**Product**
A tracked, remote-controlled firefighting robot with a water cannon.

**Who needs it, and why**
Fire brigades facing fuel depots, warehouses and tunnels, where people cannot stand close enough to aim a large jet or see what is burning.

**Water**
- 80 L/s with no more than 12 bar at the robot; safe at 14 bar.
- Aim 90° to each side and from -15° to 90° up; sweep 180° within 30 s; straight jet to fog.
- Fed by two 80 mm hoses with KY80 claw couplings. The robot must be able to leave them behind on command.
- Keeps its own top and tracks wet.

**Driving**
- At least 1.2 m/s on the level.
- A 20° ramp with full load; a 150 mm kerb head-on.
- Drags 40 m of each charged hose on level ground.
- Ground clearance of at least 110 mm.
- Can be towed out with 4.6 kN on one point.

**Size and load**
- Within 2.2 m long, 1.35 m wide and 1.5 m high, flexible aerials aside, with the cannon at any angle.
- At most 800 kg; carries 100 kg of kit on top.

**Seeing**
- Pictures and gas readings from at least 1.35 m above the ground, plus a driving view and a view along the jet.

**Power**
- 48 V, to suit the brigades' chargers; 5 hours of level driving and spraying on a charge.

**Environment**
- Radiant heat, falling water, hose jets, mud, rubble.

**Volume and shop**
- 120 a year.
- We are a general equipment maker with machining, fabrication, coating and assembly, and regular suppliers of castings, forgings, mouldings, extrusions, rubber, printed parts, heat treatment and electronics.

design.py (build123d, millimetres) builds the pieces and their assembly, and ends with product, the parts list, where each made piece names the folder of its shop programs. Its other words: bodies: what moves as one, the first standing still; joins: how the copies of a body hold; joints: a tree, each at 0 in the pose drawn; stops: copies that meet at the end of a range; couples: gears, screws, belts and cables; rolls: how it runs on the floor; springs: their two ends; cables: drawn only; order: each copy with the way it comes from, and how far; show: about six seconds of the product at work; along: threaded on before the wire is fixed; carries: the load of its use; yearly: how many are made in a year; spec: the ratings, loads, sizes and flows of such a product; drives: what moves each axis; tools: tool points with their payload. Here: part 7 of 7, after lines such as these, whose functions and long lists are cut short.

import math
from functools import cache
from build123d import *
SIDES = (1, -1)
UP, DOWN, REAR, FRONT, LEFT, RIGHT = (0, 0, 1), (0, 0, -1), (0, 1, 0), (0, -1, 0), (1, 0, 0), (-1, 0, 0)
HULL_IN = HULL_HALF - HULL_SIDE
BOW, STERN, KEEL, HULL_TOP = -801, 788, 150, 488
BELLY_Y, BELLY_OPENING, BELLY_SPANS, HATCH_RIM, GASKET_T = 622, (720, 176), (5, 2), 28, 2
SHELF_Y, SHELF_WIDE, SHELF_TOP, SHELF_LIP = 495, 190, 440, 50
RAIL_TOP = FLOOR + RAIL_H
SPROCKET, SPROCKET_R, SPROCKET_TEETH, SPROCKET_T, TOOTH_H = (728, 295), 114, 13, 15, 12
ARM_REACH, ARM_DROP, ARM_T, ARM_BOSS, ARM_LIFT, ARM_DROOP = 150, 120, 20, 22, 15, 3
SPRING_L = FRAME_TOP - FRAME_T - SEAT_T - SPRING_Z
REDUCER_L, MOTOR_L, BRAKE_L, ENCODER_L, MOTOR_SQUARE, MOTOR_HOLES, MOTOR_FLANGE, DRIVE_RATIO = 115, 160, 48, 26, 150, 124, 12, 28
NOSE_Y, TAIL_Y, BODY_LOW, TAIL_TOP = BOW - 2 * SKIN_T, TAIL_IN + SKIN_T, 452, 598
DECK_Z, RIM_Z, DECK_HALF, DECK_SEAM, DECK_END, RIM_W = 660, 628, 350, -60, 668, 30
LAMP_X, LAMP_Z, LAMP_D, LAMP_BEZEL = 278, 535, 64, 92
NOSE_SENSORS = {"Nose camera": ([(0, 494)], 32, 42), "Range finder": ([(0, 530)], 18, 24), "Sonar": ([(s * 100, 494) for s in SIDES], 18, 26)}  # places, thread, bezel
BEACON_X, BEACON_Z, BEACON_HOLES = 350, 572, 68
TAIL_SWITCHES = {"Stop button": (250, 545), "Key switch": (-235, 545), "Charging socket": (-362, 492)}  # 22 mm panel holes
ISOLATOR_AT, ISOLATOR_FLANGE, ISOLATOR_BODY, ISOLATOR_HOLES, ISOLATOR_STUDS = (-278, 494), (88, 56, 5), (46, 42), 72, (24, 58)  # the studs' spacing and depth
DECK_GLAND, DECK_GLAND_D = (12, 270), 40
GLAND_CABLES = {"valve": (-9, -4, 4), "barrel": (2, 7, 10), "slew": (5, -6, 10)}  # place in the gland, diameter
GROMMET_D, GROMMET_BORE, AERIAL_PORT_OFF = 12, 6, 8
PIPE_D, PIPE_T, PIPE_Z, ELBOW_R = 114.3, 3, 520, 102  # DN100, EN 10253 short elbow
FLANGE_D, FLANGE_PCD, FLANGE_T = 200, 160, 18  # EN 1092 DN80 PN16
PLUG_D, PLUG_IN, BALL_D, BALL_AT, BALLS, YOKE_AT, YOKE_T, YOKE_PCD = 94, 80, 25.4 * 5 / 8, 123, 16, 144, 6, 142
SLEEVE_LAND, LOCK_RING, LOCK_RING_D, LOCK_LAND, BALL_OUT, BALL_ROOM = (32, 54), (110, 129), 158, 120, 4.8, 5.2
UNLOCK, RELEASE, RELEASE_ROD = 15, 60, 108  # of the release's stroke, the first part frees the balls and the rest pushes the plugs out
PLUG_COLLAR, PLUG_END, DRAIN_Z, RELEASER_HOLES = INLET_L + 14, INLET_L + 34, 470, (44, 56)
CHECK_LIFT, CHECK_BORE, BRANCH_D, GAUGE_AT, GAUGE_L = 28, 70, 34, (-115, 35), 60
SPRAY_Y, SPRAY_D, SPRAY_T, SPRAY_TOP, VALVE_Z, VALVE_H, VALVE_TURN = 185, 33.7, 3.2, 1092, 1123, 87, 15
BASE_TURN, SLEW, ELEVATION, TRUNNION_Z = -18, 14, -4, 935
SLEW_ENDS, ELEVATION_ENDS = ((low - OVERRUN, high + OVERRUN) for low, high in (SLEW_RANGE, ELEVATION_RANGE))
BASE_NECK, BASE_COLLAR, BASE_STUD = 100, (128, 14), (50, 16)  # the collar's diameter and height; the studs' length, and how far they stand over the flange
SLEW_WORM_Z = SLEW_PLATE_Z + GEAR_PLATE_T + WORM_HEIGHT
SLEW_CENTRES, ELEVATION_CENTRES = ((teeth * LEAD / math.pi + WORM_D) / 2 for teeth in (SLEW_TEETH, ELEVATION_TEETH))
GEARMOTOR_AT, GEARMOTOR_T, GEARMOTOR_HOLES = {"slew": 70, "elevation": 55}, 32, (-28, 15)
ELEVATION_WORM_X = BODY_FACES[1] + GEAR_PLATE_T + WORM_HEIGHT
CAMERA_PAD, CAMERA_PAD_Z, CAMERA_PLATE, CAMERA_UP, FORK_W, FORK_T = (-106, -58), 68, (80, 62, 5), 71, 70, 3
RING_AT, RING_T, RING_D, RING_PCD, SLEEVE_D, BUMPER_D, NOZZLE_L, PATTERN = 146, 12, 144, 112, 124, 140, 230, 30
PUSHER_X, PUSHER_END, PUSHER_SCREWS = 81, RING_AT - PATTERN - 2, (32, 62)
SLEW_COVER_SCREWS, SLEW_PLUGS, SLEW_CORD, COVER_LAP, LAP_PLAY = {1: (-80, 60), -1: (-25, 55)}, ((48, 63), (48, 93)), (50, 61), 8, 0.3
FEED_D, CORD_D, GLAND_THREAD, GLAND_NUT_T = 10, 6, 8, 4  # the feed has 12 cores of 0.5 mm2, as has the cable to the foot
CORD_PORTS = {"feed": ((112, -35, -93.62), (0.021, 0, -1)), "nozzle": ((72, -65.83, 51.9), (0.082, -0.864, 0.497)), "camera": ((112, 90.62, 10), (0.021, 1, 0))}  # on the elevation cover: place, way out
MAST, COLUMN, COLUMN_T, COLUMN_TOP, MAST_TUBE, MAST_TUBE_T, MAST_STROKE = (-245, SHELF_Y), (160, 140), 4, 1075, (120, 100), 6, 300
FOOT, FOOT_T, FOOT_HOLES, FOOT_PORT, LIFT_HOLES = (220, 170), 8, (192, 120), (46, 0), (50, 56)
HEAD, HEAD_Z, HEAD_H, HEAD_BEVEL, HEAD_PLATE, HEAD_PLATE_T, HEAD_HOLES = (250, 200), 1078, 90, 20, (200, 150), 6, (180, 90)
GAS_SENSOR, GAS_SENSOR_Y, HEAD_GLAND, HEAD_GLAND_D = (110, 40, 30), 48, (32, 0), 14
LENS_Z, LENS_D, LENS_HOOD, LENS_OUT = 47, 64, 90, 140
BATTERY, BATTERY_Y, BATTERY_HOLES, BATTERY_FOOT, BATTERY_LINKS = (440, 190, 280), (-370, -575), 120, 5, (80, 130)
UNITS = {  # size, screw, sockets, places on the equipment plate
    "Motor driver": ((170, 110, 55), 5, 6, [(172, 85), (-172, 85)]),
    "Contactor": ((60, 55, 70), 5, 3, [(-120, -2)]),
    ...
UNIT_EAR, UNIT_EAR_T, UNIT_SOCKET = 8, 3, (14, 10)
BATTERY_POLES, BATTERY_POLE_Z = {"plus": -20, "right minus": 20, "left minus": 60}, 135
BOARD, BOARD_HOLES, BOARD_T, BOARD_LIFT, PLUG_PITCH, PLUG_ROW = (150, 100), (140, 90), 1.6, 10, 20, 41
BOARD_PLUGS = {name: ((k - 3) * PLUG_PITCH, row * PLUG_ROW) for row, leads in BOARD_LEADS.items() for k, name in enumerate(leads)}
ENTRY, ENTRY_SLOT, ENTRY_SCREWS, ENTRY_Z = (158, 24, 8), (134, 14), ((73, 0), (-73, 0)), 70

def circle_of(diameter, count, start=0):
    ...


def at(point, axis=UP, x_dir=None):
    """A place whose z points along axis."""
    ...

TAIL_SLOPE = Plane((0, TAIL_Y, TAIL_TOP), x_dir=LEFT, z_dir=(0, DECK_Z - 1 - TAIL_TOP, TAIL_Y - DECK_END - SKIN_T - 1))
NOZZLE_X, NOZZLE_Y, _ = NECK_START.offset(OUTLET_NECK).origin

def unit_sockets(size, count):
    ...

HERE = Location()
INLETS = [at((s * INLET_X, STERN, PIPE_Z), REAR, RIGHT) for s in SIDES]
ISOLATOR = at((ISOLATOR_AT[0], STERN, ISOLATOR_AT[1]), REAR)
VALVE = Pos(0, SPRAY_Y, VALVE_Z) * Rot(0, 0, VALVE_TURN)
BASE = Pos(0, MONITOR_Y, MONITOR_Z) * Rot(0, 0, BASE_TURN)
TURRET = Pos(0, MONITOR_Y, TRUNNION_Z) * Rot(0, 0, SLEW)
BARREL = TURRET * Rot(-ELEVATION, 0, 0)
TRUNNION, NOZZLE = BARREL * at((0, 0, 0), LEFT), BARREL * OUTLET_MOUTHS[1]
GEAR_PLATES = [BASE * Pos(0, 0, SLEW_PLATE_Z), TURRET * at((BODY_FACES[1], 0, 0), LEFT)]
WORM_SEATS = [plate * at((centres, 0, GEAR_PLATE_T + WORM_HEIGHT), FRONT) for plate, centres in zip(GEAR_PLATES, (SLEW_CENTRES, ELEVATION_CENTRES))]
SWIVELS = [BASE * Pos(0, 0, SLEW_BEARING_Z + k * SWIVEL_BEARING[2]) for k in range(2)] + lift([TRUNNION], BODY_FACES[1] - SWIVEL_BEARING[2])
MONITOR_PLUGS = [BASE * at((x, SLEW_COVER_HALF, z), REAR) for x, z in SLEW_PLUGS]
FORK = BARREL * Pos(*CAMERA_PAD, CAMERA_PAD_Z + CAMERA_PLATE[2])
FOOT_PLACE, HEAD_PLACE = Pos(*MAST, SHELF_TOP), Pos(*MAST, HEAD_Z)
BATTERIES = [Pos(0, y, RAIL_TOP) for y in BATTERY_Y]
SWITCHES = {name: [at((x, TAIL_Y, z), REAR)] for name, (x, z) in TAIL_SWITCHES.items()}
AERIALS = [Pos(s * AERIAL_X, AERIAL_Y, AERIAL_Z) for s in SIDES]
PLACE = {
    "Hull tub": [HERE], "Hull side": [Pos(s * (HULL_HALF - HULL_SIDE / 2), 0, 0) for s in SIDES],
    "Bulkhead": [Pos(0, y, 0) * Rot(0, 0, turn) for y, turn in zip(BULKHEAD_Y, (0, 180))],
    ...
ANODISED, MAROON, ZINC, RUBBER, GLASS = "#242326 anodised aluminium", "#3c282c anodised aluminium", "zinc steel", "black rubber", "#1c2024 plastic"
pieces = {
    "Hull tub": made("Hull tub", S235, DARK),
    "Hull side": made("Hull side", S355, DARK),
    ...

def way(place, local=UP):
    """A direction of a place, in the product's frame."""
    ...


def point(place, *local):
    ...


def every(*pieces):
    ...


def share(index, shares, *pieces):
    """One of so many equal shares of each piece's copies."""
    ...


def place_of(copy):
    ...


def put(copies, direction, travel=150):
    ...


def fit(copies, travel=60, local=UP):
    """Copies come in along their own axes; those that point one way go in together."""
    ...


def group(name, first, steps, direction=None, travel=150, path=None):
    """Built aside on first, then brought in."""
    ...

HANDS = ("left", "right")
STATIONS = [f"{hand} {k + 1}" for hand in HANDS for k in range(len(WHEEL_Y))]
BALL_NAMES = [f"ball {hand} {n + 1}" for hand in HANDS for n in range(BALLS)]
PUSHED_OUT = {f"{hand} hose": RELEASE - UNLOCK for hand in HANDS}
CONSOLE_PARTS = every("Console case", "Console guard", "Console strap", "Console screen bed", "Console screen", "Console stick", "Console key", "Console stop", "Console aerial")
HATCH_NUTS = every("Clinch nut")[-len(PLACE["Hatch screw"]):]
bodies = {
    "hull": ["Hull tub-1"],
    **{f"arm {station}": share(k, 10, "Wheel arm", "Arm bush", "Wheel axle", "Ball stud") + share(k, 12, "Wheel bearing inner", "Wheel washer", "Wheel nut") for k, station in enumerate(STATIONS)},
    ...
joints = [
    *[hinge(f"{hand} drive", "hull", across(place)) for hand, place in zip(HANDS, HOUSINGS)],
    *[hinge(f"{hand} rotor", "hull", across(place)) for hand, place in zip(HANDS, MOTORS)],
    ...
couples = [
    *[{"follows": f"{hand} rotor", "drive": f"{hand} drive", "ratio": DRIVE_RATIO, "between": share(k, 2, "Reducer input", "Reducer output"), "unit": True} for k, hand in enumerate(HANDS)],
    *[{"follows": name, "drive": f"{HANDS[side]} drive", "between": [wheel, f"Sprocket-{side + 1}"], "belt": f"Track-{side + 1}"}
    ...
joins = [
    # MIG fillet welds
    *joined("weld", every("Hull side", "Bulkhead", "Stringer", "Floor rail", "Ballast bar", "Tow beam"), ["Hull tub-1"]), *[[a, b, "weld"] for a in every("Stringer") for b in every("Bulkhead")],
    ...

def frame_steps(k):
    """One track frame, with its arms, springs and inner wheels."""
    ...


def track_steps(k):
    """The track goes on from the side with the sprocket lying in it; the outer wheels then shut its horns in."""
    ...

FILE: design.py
def drive_steps(k):
    """Bearing cartridge from outside, reducer and motor up through the belly, then the sprocket's hub."""
    mine, out = (lambda *pieces: share(k, 2, *pieces)), (SIDES[k], 0, 0)
    cartridge = [step for pair in zip(mine("Taper cup"), mine("Taper cone")) for step in fit(pair)] + fit(mine("Drive shaft"), 270) + fit(mine("Shaft lock nut"), 80) + fit(mine("Shaft seal"), 90)
    cartridge += fit(mine("Housing O-ring"), 70, DOWN) + fit(mine("Hub key", "Reducer key"), 60, LEFT)
    motor = fit(mine("Motor housing", "Motor stator", "Motor rotor", "Motor brake", "Motor encoder"), 80) + fit(mine("Motor screw"))
    return (group(f"{HANDS[k]} cartridge", mine("Bearing housing"), cartridge, out, 120)
            + group(f"{HANDS[k]} motor", mine("Reducer housing", "Reducer output", "Reducer input"), motor, path=[[-60 * SIDES[k], 0, 0], [0, BELLY_Y - SPROCKET[0], 0], [0, 0, -300]]) + fit(mine("Housing screw"), 100)
            + fit(mine("Sprocket hub"), 80))


def worm_steps(k, axis, stop):
    """The worm is laid into its wheel's throat, and the two go onto the plate's dowels together."""
    mine = lambda *pieces: share(k, 2, *pieces)
    steps = [step for pair in zip(mine("Worm bearing inner"), mine("Worm bearing outer")) for step in fit(pair, 80)] + fit(mine("Worm shim"), 80) + fit(mine("Worm block"), 80)
    gears = group(f"gears {k + 1}", every(f"{axis} hub"), fit(mine("Rim key"), 30, LEFT) + each(f"{axis} wheel", stop, travel=90) + group(f"worm {k + 1}", mine("Worm"), steps, way(WORM_SEATS[k], LEFT), 80), way(GEAR_PLATES[k]), 160)
    motor = [{"put": mine("Gearmotor", "Gearmotor output"), "path": [way(WORM_SEATS[k], (0, 0, GEARMOTOR_T + 1)), way(WORM_SEATS[k], (0, 100, 0))]}]
    return fit(mine("Gear plate screw", "Block dowel") + every(f"{axis} stop"), 160) + gears + fit(mine("Worm strap")) + fit(mine("Worm block screw"), 80) + motor + fit(mine("Gearmotor screw"), 80)


def each(*pieces, travel=60, local=UP):
    return [step for piece in pieces for step in fit(every(piece), travel, local)]


def swivel(k):
    return share(k, len(SWIVELS), "Swivel bearing inner", "Swivel bearing outer")


def mast_steps():
    """The column's four pads and their shims are laid on the tube, and go in with it."""
    steps = each("Mast tube", local=DOWN) + each("Mast wiper", travel=600, local=DOWN) + each("Mast collar", "Guide shim", "Mast slider", "Slider screw")
    return group("mast tube", every("Head plate"), steps, UP, 600)


def inlet_steps(k):
    mine = lambda *pieces: share(k, 2, *pieces)
    return group(f"{HANDS[k]} inlet", mine("Inlet body"), fit(mine("Check valve body", "Check valve disc"), 90, DOWN) + fit(mine("Inlet O-ring"), 60, DOWN), REAR, 100)


def plug_steps(k):
    """The hose plug goes in with the actuator at rest and its own sleeve drawn back by hand."""
    build, bring = group(f"{HANDS[k]} plug", share(k, 2, "Hose plug"), fit(share(k, 2, "Plug O-ring"), 40, DOWN) + fit(share(k, 2, "Hose coupling")), REAR, 100)
    return [build, {**bring, "aside": {**{copy: [0, UNLOCK, 0] for copy in bodies[f"{HANDS[k]} sleeve"]}, **{ball: way(place_of(ball), (0, 0, BALL_OUT)) for ball in share(k, 2, "Locking ball")}}}]


order = [
    {"put": ["Hull tub-1"]}, *each("Hull nut", travel=20), *put(every("Tow beam"), REAR), *put(every("Floor rail", "Ballast bar", "Stringer"), UP, 500), *put(every("Bulkhead"), UP, 500), *put(["Hull side-1"], LEFT), *put(["Hull side-2"], RIGHT), *put(every("Mast shelf"), UP, 300),
    *each("Drain plug", "Tow eye", "Tow eye plate", "Tow eye nut", travel=40), *drive_steps(0), *drive_steps(1), *frame_steps(0), *frame_steps(1), *track_steps(0), *track_steps(1),
    *each("Battery", "Battery screw", travel=520),
    *group("equipment", every("Equipment plate"), each(*UNITS, "Large unit screw", "Small unit screw", travel=100), UP, 520), *each("Equipment screw", travel=520),
    *group("control box", every("Control box"), each("Board post", travel=100) + group("board", every("Control board"), each("Twin bridge", "Bridge heat sink"), UP, 100)
           + each("Board screw", "Rear cable entry", "Front cable entry", "Entry screw", "Box lid", "Lid screw", travel=100), UP, 300), *each("Box screw", travel=300),
    *group("pipework", every("Riser flange"), each("Monitor plate", "Elbow", local=DOWN) + put(every("Main pipe"), REAR) + each("Spray pipe") + fit(every("Pipe coupling", "Coupling sleeve"), 120)
           + group("header", every("Header"), each("Header stub", local=DOWN) + each("Header cap", "Inlet boss", "Pressure sensor"), REAR) + each("Coupling screw"), UP, 300),
    *each("Beam screw", "Drain valve"),
    *group("column", every("Mast foot"), each("Mast column") + each("Foot grommet", local=DOWN) + fit(every("Mast actuator", "Mast rod"), 700) + each("Mast actuator screw"), UP, 300), *each("Foot screw", travel=300),
    *group("orange body", every("Nose"), put(every("Sensor panel"), REAR) + put(every("Left side"), LEFT) + put(every("Right side"), RIGHT) + put(every("Hood"), UP) + put(every("Hood back", "Rear rail"), UP) + put(every("Tail"), REAR)
           + put(share(0, 2, "Front baffle", "Rear baffle"), RIGHT, 60) + put(share(1, 2, "Front baffle", "Rear baffle"), LEFT, 60) + each("Deck ledge", "Aerial bracket", travel=220) + fit(every("Clinch nut")[:-len(HATCH_NUTS)], 220) + each("Tail nut") + each("Tail grommet", local=DOWN), UP, 700),
    *each("Nose screw", travel=20), *put(every("Body shim"), DOWN, 70), *each("Body screw", travel=20), *fit(every("Lamp", "Lamp glass"), 80), *[step for name in NOSE_SENSORS for step in fit(every(name, f"{name} glass"), 80)], *each(*TAIL_SWITCHES),
    *[{"put": every(f"{name} nut"), "path": [[0, 380, 0], [0, 0, 300]]} for name in ("Lamp", *NOSE_SENSORS)], {"put": every("Switch nut"), "path": [[0, -190, 0], [0, 0, 300]]},
    *fit(every("Isolator", "Isolator handle"), 80), *each("Isolator screw"),
    *each("Command aerial", "Video aerial"), {"put": every("Aerial nut"), "path": [[0, 0, -14], [0, 120, 0]]}, *put(every("Beacon cup", "Beacon dome"), REAR), *each("Beacon screw"),
    *inlet_steps(0), *inlet_steps(1), *fit(every("Release actuator", "Release rod"), 200), *each("Release actuator screw", travel=200),
    *each("Locking ball", travel=20),
    *each("Release sleeve", "Lock ring", "Lock ring screw", "Sleeve spring", "Release yoke", "Yoke screw", "Yoke washer", "Release rod screw", travel=150), *plug_steps(0), *plug_steps(1),
    *each("Pad seal"), *each("Front deck", travel=820), *group("rear deck", every("Rear deck"), fit(HATCH_NUTS) + each("Deck gland", "Gland nut", "Spray grommet"), UP, 820),
    *each("Deck screw", "Hatch gasket", "Hatch spacer", "Deck hatch", "Hatch screw"), {"put": every("Seam seal", "End seal"), "in_place": "poured"},
    *[step for k, hand in enumerate(("Left", "Right")) for step in group(f"{HANDS[k]} tray", [f"{hand} rail-1"], put([f"Tray floor-{k + 1}"], UP) + put([f"Tray end-{k + 1}"], UP), UP, 120)], *each("Tray screw", travel=90),
    *each("Mast boot", travel=450), *each("Boot screw", travel=20), *mast_steps(),
    *each("Collar screw", "Mast rod screw", "Head grommet", "Gas sensor", "Gas sensor screw", "Head", "Head screw", travel=100), *fit(every("Mast camera", "Mast camera glass"), 130), *each("Mast camera screw", "Spray union"),
    *put(every("Spray valve", "Valve coil", "Valve cap", "Coil nut"), UP, 60), *each("Coil screw", "Spray head", "Spray cap", "Spray cap screw"),
    *fit(["Joint O-ring-1"]), *each("Base screw"), *group("monitor foot", every("Monitor base"), each("Slew plate", travel=200) + worm_steps(0, "Slew", "Slew lug"), UP),
    *[{"put": [nut], "path": [[0, 0, BASE_STUD[1] + 0.5], way(BASE, (*spot, 0))]} for nut, spot in zip(every("Base nut"), circle_of(FLANGE_PCD, 8, 22.5))],
    *fit(swivel(0), 80), *fit(swivel(1), 80), *each("Swivel circlip"), *fit(["Swivel O-ring-1"]), *group("monitor body", every("Monitor body"), each("Slew seal", local=DOWN), UP, 120), *each("Socket screw", travel=40),
    *group("foot cover", every("Left slew cover"), fit(["Feed gland-1", "Feed gland nut-1", "Case vent-1", "Vent nut-1"], 30) + each("Override seal", "Monitor plug", travel=30)
           + [{"put": [nut], "path": [way(BASE, (0, -15, 0)), way(BASE, (-120, 0, 0))]} for nut in every("Monitor plug nut")[::-1]], way(BASE, LEFT), 130),
    *put(every("Right slew cover"), way(BASE, RIGHT), 130), *fit(share(0, 2, "Cover screw"), 20), {"put": every("Cover sealant"), "in_place": "poured"}, *each("Override stub", "Override screw"),
    *group("outlet", every("Outlet"), each("Outlet O-ring", "Trunnion", travel=30) + each("Trunnion screw", travel=140) + fit(every("Trunnion bearing inner", "Trunnion bearing outer"), 140) + each("Trunnion O-ring", travel=120)
           + fit(["Swivel O-ring-2"], 60), way(TURRET, RIGHT), 160),
    *fit(swivel(2)), *each("Elevation plate", "Elevation gasket"), *worm_steps(1, "Elevation", "Stop pin"), *each("Elevation wheel screw"),
    *group("elevation cover", every("Elevation cover"), fit(["Feed gland-2", "Feed gland nut-2", "Case vent-2", "Vent nut-2"], 30) + each("Cord gland", "Cord gland nut", "Knob seal", "Grease plug", travel=30), way(TURRET, LEFT), 110),
    *fit(share(1, 2, "Cover screw"), 20), *each("Knob", "Knob screw"),
    *each("Camera plate", "Camera bracket", "Fork screw", travel=120), *put(every("Monitor camera", "Monitor camera glass"), way(FORK), 80), *each("Camera screw", travel=30), *fit(["Joint O-ring-2"]),
    *group("nozzle", every("Nozzle body"), each("Spider", local=DOWN) + each("Stem", travel=220) + each("Stem screw", "Sleeve O-ring"), way(NOZZLE), 60), *each("Nozzle screw", travel=220),
    *put(every("Pattern actuator", "Pattern rod", "Pattern motor screw"), way(NOZZLE, LEFT), 100), *each("Pattern actuator screw", travel=90),
    *group("sleeve", every("Pattern sleeve"), each("Sleeve ring", travel=80, local=DOWN) + each("Sleeve ring screw") + each("Bumper", travel=90), way(NOZZLE), 120), *each("Pattern rod screw", "Baffle", "Baffle screw", travel=100),
    *each("Belly gasket", "Belly spacer", "Belly cover", "Belly screw"), *put(["Skirt-1"], LEFT), *put(["Skirt-2"], RIGHT), *each("Skirt screw"), *put(CONSOLE_PARTS, UP, 200),
]

def route(body, frame, radius, *corners):
    """Points and directions along straight legs between corners, bent at radius."""
    corners = [Vector(*point(frame, *corner)) for corner in corners]
    legs = [(b - a).normalized() for a, b in zip(corners, corners[1:])]
    stops = [(corners[0], legs[0])]
    for corner, before, after in zip(corners[1:], legs, legs[1:]):
        reach = radius * math.tan(math.radians(before.get_angle(after)) / 2)
        stops += [(corner - before * reach, before), (corner + after * reach, after)]
    stops.append((corners[-1], legs[-1]))
    return [[body, [*spot], [*heading]] for k, (spot, heading) in enumerate(stops) if not k or (spot - stops[k - 1][0]).length > 2]


def coil(ends, frame, radius, turns, spoke, *centres):
    """A coiled cord round a line through centres, from one body to another; it starts on the side of spoke."""
    line, spoke, steps, spots = Edge.make_spline([Vector(*point(frame, *c)) for c in centres]), Vector(*way(frame, spoke)), round(4 * turns), []
    for k in range(steps + 1):
        along = line % (k / steps)
        spoke = (spoke - along * spoke.dot(along)).normalized()
        spots.append([ends[2 * k > steps], [*(line @ (k / steps) + spoke * radius)], [*(along.cross(spoke) * radius * math.pi / 2 + along * line.length / steps).normalized()]])
        spoke = along.cross(spoke)
    return spots


def cable(diameter, *stretches, finish=RUBBER):
    return {"d": diameter, "finish": finish, "through": [stop for stretch in stretches for stop in stretch]}


def wire(diameter, *corners, finish=RUBBER):
    """A cable that stays in the hull."""
    return cable(diameter, route("hull", HERE, 3.3 * diameter, *corners), finish=finish)


def socket(unit, number, height, copy=0):
    """From a unit's socket straight up to height; from a plug of the control board, out through the box's cable entry first."""
    if unit == "board":
        x, y, z = point(PLACE["Control board"][0], *BOARD_PLUGS[number], BOARD_T)
        drop = LEAD_DROPS[y > SHELF_Y]
        return [(x, y, z), (x, y, SHELF_TOP + ENTRY_Z), (x, drop, SHELF_TOP + ENTRY_Z), (x, drop, height)]
    x, y, z = point(PLACE[unit][copy] * Pos(0, 0, UNIT_SOCKET[1]), *unit_sockets(UNITS[unit][0], UNITS[unit][2])[number])
    return [(x, y, z), (x, y, height)]


def link(diameter, height, start, end, finish=RUBBER):
    return wire(diameter, *socket(*start[:2], height, *start[2:]), *socket(*end[:2], height, *end[2:])[::-1], finish=finish)


def pole(name):
    return [(BATTERY_POLES[name], y, RAIL_TOP + BATTERY_POLE_Z) for y in (BATTERY_Y[0] + BATTERY[1] / 2 + 8, 60)]


def from_nose(x, z, depth, lane, height):
    """Over the batteries, through the first bulkhead's round hole and the second one's window on the right."""
    return [(x, NOSE_Y + depth, z), (x, -680, z), (lane, -420, 520), (lane, -170, 520), (lane, -170, height), (lane, 50, height)]


def from_tail(x, y, z, lane, height):
    """Down between the mast's shelf and the motors, and forward to the equipment plate."""
    return [(x, y, z), (x, 620, z), (x, 620, height), (lane, 400, height)]


def from_deck(name, above):
    """Through the deck's gland, over the main pipe, and to the board's plug of that name."""
    dx, dy, _ = GLAND_CABLES[name]
    x, y = DECK_GLAND[0] + dx, DECK_GLAND[1] + dy
    return [(x, y, above), (x, y, 600), *socket("board", name, 600)[::-1]]


def from_aerial(k):
    """From an aerial's foot through its grommet, and down to a point above the motors."""
    port = PLACE["Tail grommet"][k]
    x, y, _ = inside = point(port, 0, 0, -25)
    return [point(AERIALS[k], 0, 0, -14), point(port, 0, 0, AERIAL_PORT_OFF / TAIL_SLOPE.z_dir.Y), inside, (x, y, 430)]


def through(name, *distances):
    """Points on the axis of a gland of the elevation cover, counted outward."""
    return [point(at(*CORD_PORTS[name]), 0, 0, distance) for distance in distances]


POLE_Z, POSITIVE, SIGNAL = RAIL_TOP + BATTERY_POLE_Z, "#c0281e rubber", "#6a6c70 rubber"
LEAD_DROPS = (360, 612)  # before and behind the shelf
MOTOR_X, MAST_FLOOR = HULL_IN - REDUCER_L, SHELF_TOP + FOOT_T
GEARBOX_X, GEARBOX_Z = ELEVATION_WORM_X + 20, -GEARMOTOR_AT["elevation"] - GEARMOTOR_T / 2
CORD_X, CAMERA_Z = GEARBOX_X + 22, CAMERA_PAD_Z + CAMERA_PLATE[2] + CAMERA_UP

# Rails
#   48 V: two batteries in parallel (51.2 V, 200 Ah, 320 A peak), slow 200 A fuse, isolator, contactor, two motor drivers (65 A rated, 155 A for 10 s each; 35 mm2 all the way to them, 3 x 10 mm2 to each motor).
#     The charging lead (20 A, 6 mm2) runs from its 30 A socket through a diode and a 25 A fuse to the isolator's switched side, so the socket's contacts are dead without a charger.
#   24 V 15 A and 12 V 8 A: the converter, fed from the isolator through a 20 A fuse and turned on by the key switch. 5 V and 3.3 V: regulators on the control board, for the board alone.
# Loads
#   Track motors: phases, brake and encoder each have a cable to their driver; the drivers take orders over CAN from the board's "bus" plug.
#   Slew and elevation (2.5 A, limited to 3.6), nozzle (0.6 A, to 0.9), mast (1.7 A, to 2.5), hose release (0.8 A, to 1.2): five bridges on the board, 24 V, behind a 10 A fuse.
#     The actuators have end switches of their own; the controller reads their currents, stops one that is blocked for 0.5 s, and tells the console.
#   The two absolute encoders (24 V, a 0.25 A fuse each, RS-485 to protected receivers) and the monitor's camera (12 V, 0.5 A fuse) share the monitor's two cables; nozzle and camera are looped through the elevation motor's terminals.
#   Valve, beacons, lamps and contactor coil: 24 V, low-side switches on the board, each with its own fuse. The nose's sensors, the pressure sensor and the tilt sensor: 24 V from three separate fuses.
#   Cameras and gas sensor: 12 V and data from the computer, which feeds the video radio. Command radio: fused 24 V and a serial line from the board.
# Stop: the button's break contacts lie in the coil circuits of the contactor and of the board's relay. It cuts the track drivers, whose brakes then close, and all five bridges.
# Interlocks: a surge on a lowered jet could tip the robot, so the controller keeps the nozzle at or above LOWEST_ELEVATION for the pressure in the header,
#   raises it further on a slope, to the side or nose up, and opens the pattern to fog in a surge. The hose release runs only under 1 bar.
cables = [
    *[wire(12, *[point(battery, x, 0, BATTERY[2] + up) for battery, ups in zip(BATTERIES, ((10, 52), (52, 10))) for up in ups], finish=finish) for x, finish in zip(BATTERY_LINKS, (POSITIVE, RUBBER))],
    wire(12, *pole("plus"), *socket("Main fuse", 0, POLE_Z)[::-1], finish=POSITIVE),
    *[wire(12, *from_tail(*stud, stud[0], height), *socket(*unit, height)[::-1], finish=POSITIVE)
      for s, unit, height in zip(SIDES, (("Contactor", 0), ("Main fuse", 1)), (312, 296)) for stud in [point(ISOLATOR, s * ISOLATOR_STUDS[0] / 2, 0, -ISOLATOR_STUDS[1])]],
    *[link(12, 298, ("Contactor", 1), ("Motor driver", 2, k), POSITIVE) for k in range(2)],
    *[wire(12, *pole(f"{hand} minus"), *socket("Motor driver", 3, POLE_Z, k)[::-1]) for k, hand in enumerate(HANDS)],
    link(5, 274, ("Contactor", 0), ("Converter fuse", 0), POSITIVE), link(5, 256, ("Converter fuse", 1), ("Converter", 0), POSITIVE),
    link(5, 268, ("Motor driver", 3), ("Converter", 1)), link(7, 318, ("Converter", 2), ("board", "supply")), link(4, 250, ("Converter", 3), ("Computer", 4)),

    link(5, 282, ("Contactor", 0), ("Charge fuse", 1), POSITIVE), link(5, 240, ("Charge fuse", 0), ("Charge diode", 1), POSITIVE),
    *[wire(5, *from_tail(*point(SWITCHES["Charging socket"][0], 4 * s, 0, -25), 4 * s - 315, 275), *socket(*unit[:2], 275, *unit[2:])[::-1], finish=finish)
      for s, unit, finish in zip(SIDES, (("Motor driver", 3, 1), ("Charge diode", 0)), (RUBBER, POSITIVE))],
    wire(4, *from_tail(TAIL_SWITCHES["Key switch"][0], TAIL_Y - 40, TAIL_SWITCHES["Key switch"][1], 0, 326), *socket("Converter", 4, 326)[::-1]),
    wire(5, point(SWITCHES["Stop button"][0], 0, 0, -40), (TAIL_SWITCHES["Stop button"][0], LEAD_DROPS[1], TAIL_SWITCHES["Stop button"][1]), *socket("board", "stop", TAIL_SWITCHES["Stop button"][1])[::-1], finish=POSITIVE),
    link(4, 278, ("board", "stop"), ("Contactor", 2)), link(4, 254, ("board", "tilt"), ("Tilt sensor", 0), SIGNAL),
    wire(4, point(PLACE["Pressure sensor"][0], 0, 0, GAUGE_L), point(PLACE["Pressure sensor"][0], 0, 0, GAUGE_L + 40), (GAUGE_AT[0], LEAD_DROPS[0], 585), *socket("board", "pressure", 585)[::-1], finish=SIGNAL),
    *[wire(14, *socket("Motor driver", 4 - 3 * k, 300, k), (s * 162, 470, 300), (s * 162, 600, SPROCKET[1] + 81), (s * 162, SPROCKET[0] - 30, SPROCKET[1] + 81), finish="#e06a14 rubber") for k, s in enumerate(SIDES)],
    *[wire(5, *socket("Motor driver", (1 + 3 * k, 5 * k)[n], 275, k), (s * x, 560, SPROCKET[1]), (s * x, SPROCKET[0] - radius, SPROCKET[1]), finish=SIGNAL)
      for k, s in enumerate(SIDES) for n, (x, radius) in enumerate(((MOTOR_X - MOTOR_L - BRAKE_L / 2, 64), (MOTOR_X - MOTOR_L - BRAKE_L - 18, 30)))],
    link(5, 260, ("board", "bus"), ("Motor driver", 0, 1), SIGNAL), link(5, 282, ("Motor driver", 0, 1), ("Motor driver", 5), SIGNAL), link(5, 284, ("board", "bus"), ("Computer", 0), SIGNAL),
    link(4, 270, ("board", "radio"), ("Command radio", 0), SIGNAL), link(4, 244, ("Computer", 3), ("Video radio", 0), SIGNAL),
    *[wire(5, *from_aerial(SIDES.index(s)), (s * 340, 625, 430), (s * 340, 625, z), (290, 420, z), *socket(radio, 1, z)[::-1]) for s, radio, z in zip(SIDES, ("Command radio", "Video radio"), (262, 252))],
    *[wire(5, *from_nose(s * LAMP_X, LAMP_Z, 50, -212 + 4 * s, 340), *socket("board", "lamps", 340)[::-1]) for s in SIDES],
    *[wire(4, *from_nose(x, z, 52, -192 + 5 * k, 333), *socket("board", "nose", 333)[::-1], finish=SIGNAL) for k, (x, z) in enumerate(NOSE_SENSORS["Sonar"][0] + NOSE_SENSORS["Range finder"][0])],
    wire(5, *from_nose(*NOSE_SENSORS["Nose camera"][0][0], 57, -200, 274), *socket("Computer", 1, 274)[::-1], finish=SIGNAL),
    *[wire(4, *from_tail(s * BEACON_X, TAIL_Y, BEACON_Z - 25, s * 330, 350), *socket("board", "beacons", 350)[::-1]) for s in SIDES],
    wire(3, (0, STERN, PIPE_Z), (0, STERN - 10, PIPE_Z), (0, STERN - 10, PIPE_Z - 22), (14, STERN - 10, DRAIN_Z), (14, STERN - 10, 290), (0, 400, 290), *socket("board", "release", 290)[::-1]),
    wire(5, (*MAST, MAST_FLOOR), (*MAST, 362), *socket("board", "mast", 362)[::-1]),
    # The mast's cord is coiled round the actuator, and stretches with it.
    cable(5, route("hull", HERE, 17, *socket("Computer", 2, 322), point(Pos(*MAST), *FOOT_PORT, 322), point(Pos(*MAST), *FOOT_PORT, 495), (MAST[0] + 32, MAST[1], 535), (MAST[0] + 32, MAST[1], 585)),
          coil(("hull", "mast"), Pos(*MAST, 0), 33, 10.5, REAR, (0, 0, 620), (0, 0, 1025)),
          route("mast", HEAD_PLACE, 17, (*HEAD_GLAND, -15), (*HEAD_GLAND, 26), (0, 0, LENS_Z), (0, 110 - LENS_OUT, LENS_Z))),
    cable(4, route("mast", HEAD_PLACE, 13, (0, 110 - LENS_OUT, LENS_Z + 15), (0, GAS_SENSOR_Y, LENS_Z + 15), (0, GAS_SENSOR_Y, HEAD_PLATE_T + GAS_SENSOR[2] + UNIT_SOCKET[1]))),
    wire(4, point(VALVE, 88, 0, -14), point(VALVE, 88, 0, -120), (22, SPRAY_Y + 8, 790), *from_deck("valve", 705)),
    # The monitor's two cables loop over the deck.
    wire(10, point(MONITOR_PLUGS[0], 0, 0, 20), point(MONITOR_PLUGS[0], 0, 0, 55), (190, 90, 668), (175, 200, 668), (100, 236, 720), *from_deck("barrel", 720)),
    wire(10, point(MONITOR_PLUGS[1], 0, 0, 20), point(MONITOR_PLUGS[1], 0, 0, 75), (205, 85, 735), (160, 180, 720), *from_deck("slew", 720)),
    cable(CORD_D, route("hull", BASE, 19, (SLEW_PLUGS[1][0], 90, SLEW_PLUGS[1][1]), (SLEW_PLUGS[1][0], 71, SLEW_PLUGS[1][1]), (-80, 76, SLEW_WORM_Z), (-80, -38, SLEW_WORM_Z), (-46, -80, SLEW_WORM_Z), (SLEW_CENTRES - 104, -80, SLEW_WORM_Z))),
    # Coiled cords from the foot to the elevation drive, and from there to the nozzle; their coils are set by heat.
    cable(FEED_D, route("hull", BASE, 30, (SLEW_PLUGS[0][0], 91, SLEW_PLUGS[0][1]), (*SLEW_CORD, SLEW_PLUGS[0][1]), (*SLEW_CORD, 144)),
          coil(("hull", "slew"), BASE, 16, 8, UP, (74, 66, 148), (110, 92, 150), (138, 74, 122), (126, 42, 112), (120, 12, 136)),
          route("slew", TURRET, 31, *through("feed", 25, -42), (126, 14, -52), (GEARBOX_X, 42, GEARBOX_Z))),
    cable(CORD_D, route("slew", TURRET, 19, (GEARBOX_X, 55, GEARBOX_Z + 8), (CORD_X, 55, GEARBOX_Z + 8), (CORD_X, 55, 58), (CORD_X, 0, 62), (68, -6, 58), *through("nozzle", -21, 44), (80, -122, 30)),
          coil(("slew", "elevation"), TURRET, 15, 7.5, LEFT, (80, -116, 10), (80, -120, -44), (76, -146, -70), (72, -174, -74)),
          route("elevation", BARREL, 19, (NOZZLE_X + PUSHER_X, -203, -50), (NOZZLE_X + PUSHER_X, -226, -50), (NOZZLE_X + PUSHER_X, -226, -26))),
    cable(CORD_D, route("slew", TURRET, 19, (GEARBOX_X, 63, GEARBOX_Z + 8), (CORD_X, 63, GEARBOX_Z + 8), *through("camera", -28, 42), (20, 130, 0), (-70, 100, 0)),
          route("elevation", BARREL, 30, (-120, 62, 20), (-114, 40, 70), (CAMERA_PAD[0], 25, CAMERA_Z), (CAMERA_PAD[0], CAMERA_PAD[1] + 44, CAMERA_Z))),
]

product = {
    "name": "Tracked firefighting robot",
    "yearly": 120,
    "pieces": pieces, "bodies": bodies, "joins": joins, "joints": joints, "couples": couples, "order": order, "cables": cables,
    "stops": [stop for k, station in enumerate(STATIONS) for stop in ({"joint": f"arm {station}", "at": -ARM_DROOP, "between": share(k, 10, "Wheel arm", "Rebound pin")},
                                                                      {"joint": f"arm {station}", "at": ARM_LIFT, "between": share(k, 10, "Spring seat", "Bump stop")})]
             + [{"joint": f"{hand} check valve", "at": end, "between": share(k, 2, "Check valve disc", "Check valve body")} for k, hand in enumerate(HANDS) for end in (0, CHECK_LIFT)]
             + [{"joint": f"{hand} sleeve", "at": end, "between": [share(k, 2, piece)[0], "Release yoke-1"]} for k, hand in enumerate(HANDS) for end, piece in ((0, "Yoke screw"), (UNLOCK, "Lock ring"))]
             + [{"joint": "slew", "at": end - SLEW, "between": ["Slew lug-1", screw]} for end, screw in zip(SLEW_ENDS, every("Slew stop"))]
             + [{"joint": "elevation", "at": end - ELEVATION, "between": ["Stop pin-1", screw]} for end, screw in zip(ELEVATION_ENDS, every("Elevation stop"))],
    "springs": [{"copy": f"Spring-{k + 1}", "from": [f"spring seat {station}", point(place)], "to": ["hull", point(place, 0, 0, SPRING_L)]} for k, (station, place) in enumerate(zip(STATIONS, PLACE["Spring"]))]
               + [{"copy": copy, "from": [f"{hand} sleeve", point(place_of(copy))], "to": ["hose release", point(place_of(copy), 0, 0, YOKE_AT - LOCK_RING[0])]} for k, hand in enumerate(HANDS) for copy in share(k, 2, "Sleeve spring")],
    "drives": [
        # 9.55 N m at 3000 rpm through 28:1 at 94%: 1.4 m/s, and 4.0 kN of pull rated, 9.7 kN peak
        *[{"joint": f"{hand} drive", "by": share(k, 2, "Motor stator", "Motor rotor"), "rated": 250, "peak": 600, "speed": 640, "brake": True} for k, hand in enumerate(HANDS)],
        # 5 N m at 80 rpm, and 7 N m at the bridges' limit, through worms of 62:1 and 48:1 at 42%, which lock themselves
        {"joint": "slew", "by": share(0, 2, "Gearmotor", "Gearmotor output"), "rated": 130, "peak": 180, "speed": 7.7},
        {"joint": "elevation", "by": share(1, 2, "Gearmotor", "Gearmotor output"), "rated": 100, "peak": 140, "speed": 10},
        {"joint": "pattern", "by": every("Pattern actuator", "Pattern rod"), "rated": 600, "peak": 900, "speed": 6},
        {"joint": "mast", "by": every("Mast actuator", "Mast rod"), "rated": 500, "peak": 750, "speed": 20},
        {"joint": "hose release", "by": every("Release actuator", "Release rod"), "rated": 1000, "peak": 1500, "speed": 5},
    ],
    "tools": [{"on": "Baffle-1", "at": point(NOZZLE, 0, 0, NOZZLE_L), "payload_kg": 3},  # the water in outlet and nozzle
              {"on": "Rear deck-1", "at": [0, 0, DECK_Z], "payload_kg": 100}],
    # The sprockets stand clear of the floor and drive through the tracks
    "rolls": {"along": [0, -1, 0], "wheels": [[f"{hand} drive", f"Sprocket-{k + 1}"] for k, hand in enumerate(HANDS)]},
    "show": [
        {"move": {"roll": 500}, "seconds": 1.5},
        {"move": {"mast": MAST_STROKE, "slew": -50, "elevation": 45}, "seconds": 1.5},
        {"light": True, "seconds": 0.3},
        {"move": {"slew": 50, "elevation": 25, "pattern": -PATTERN}, "seconds": 1.5},
        {"move": {"slew": 0, "elevation": 0, "pattern": 0, "mast": 0}, "seconds": 1.2},
        {"move": {"roll": 0}, "seconds": 1},
        {"move": {"hose release": UNLOCK}, "seconds": 0.3},
        {"move": {name: BALL_OUT for name in BALL_NAMES}, "seconds": 0.1},
        {"move": {"hose release": RELEASE, **PUSHED_OUT}, "seconds": 0.6},
    ],
    "carries": [{"on": ["Rear deck-1"], "newtons": 1000}, {"on": ["Tray floor-1"], "newtons": 200}, {"on": ["Tray floor-2"], "newtons": 200}],
    "spec": {
        "grams": 780000,
        "volts": 48, "run_hours": 5,
        "loads": [{"on": "Baffle-1", "newtons": 4500, "way": way(NOZZLE, DOWN)},  # the recoil is 2.9 kN at 80 l/s, and 3.8 kN at 14 bar; this allows for a surge
                  *[{"in": copy, "bar": 14} for copy in every("Main pipe", "Header", "Monitor body", "Outlet")], {"on": "Tow eye-1", "newtons": 4600, "way": list(FRONT)}],
        "flows": [*[{"of": "water", "bar": 14, "in": point(inlet, 0, 0, PLUG_END + 15), "out": point(NOZZLE, 0, 46, NOZZLE_L - 8), "open": {f"{hand} check valve": CHECK_LIFT}} for hand, inlet in zip(HANDS, INLETS)],
                  {"of": "water", "bar": 14, "in": point(INLETS[0], 0, 0, PLUG_END + 15), "out": point(PLACE["Spray head"][0], 14, 0, 68), "open": {"left check valve": CHECK_LIFT}}],
    },
}
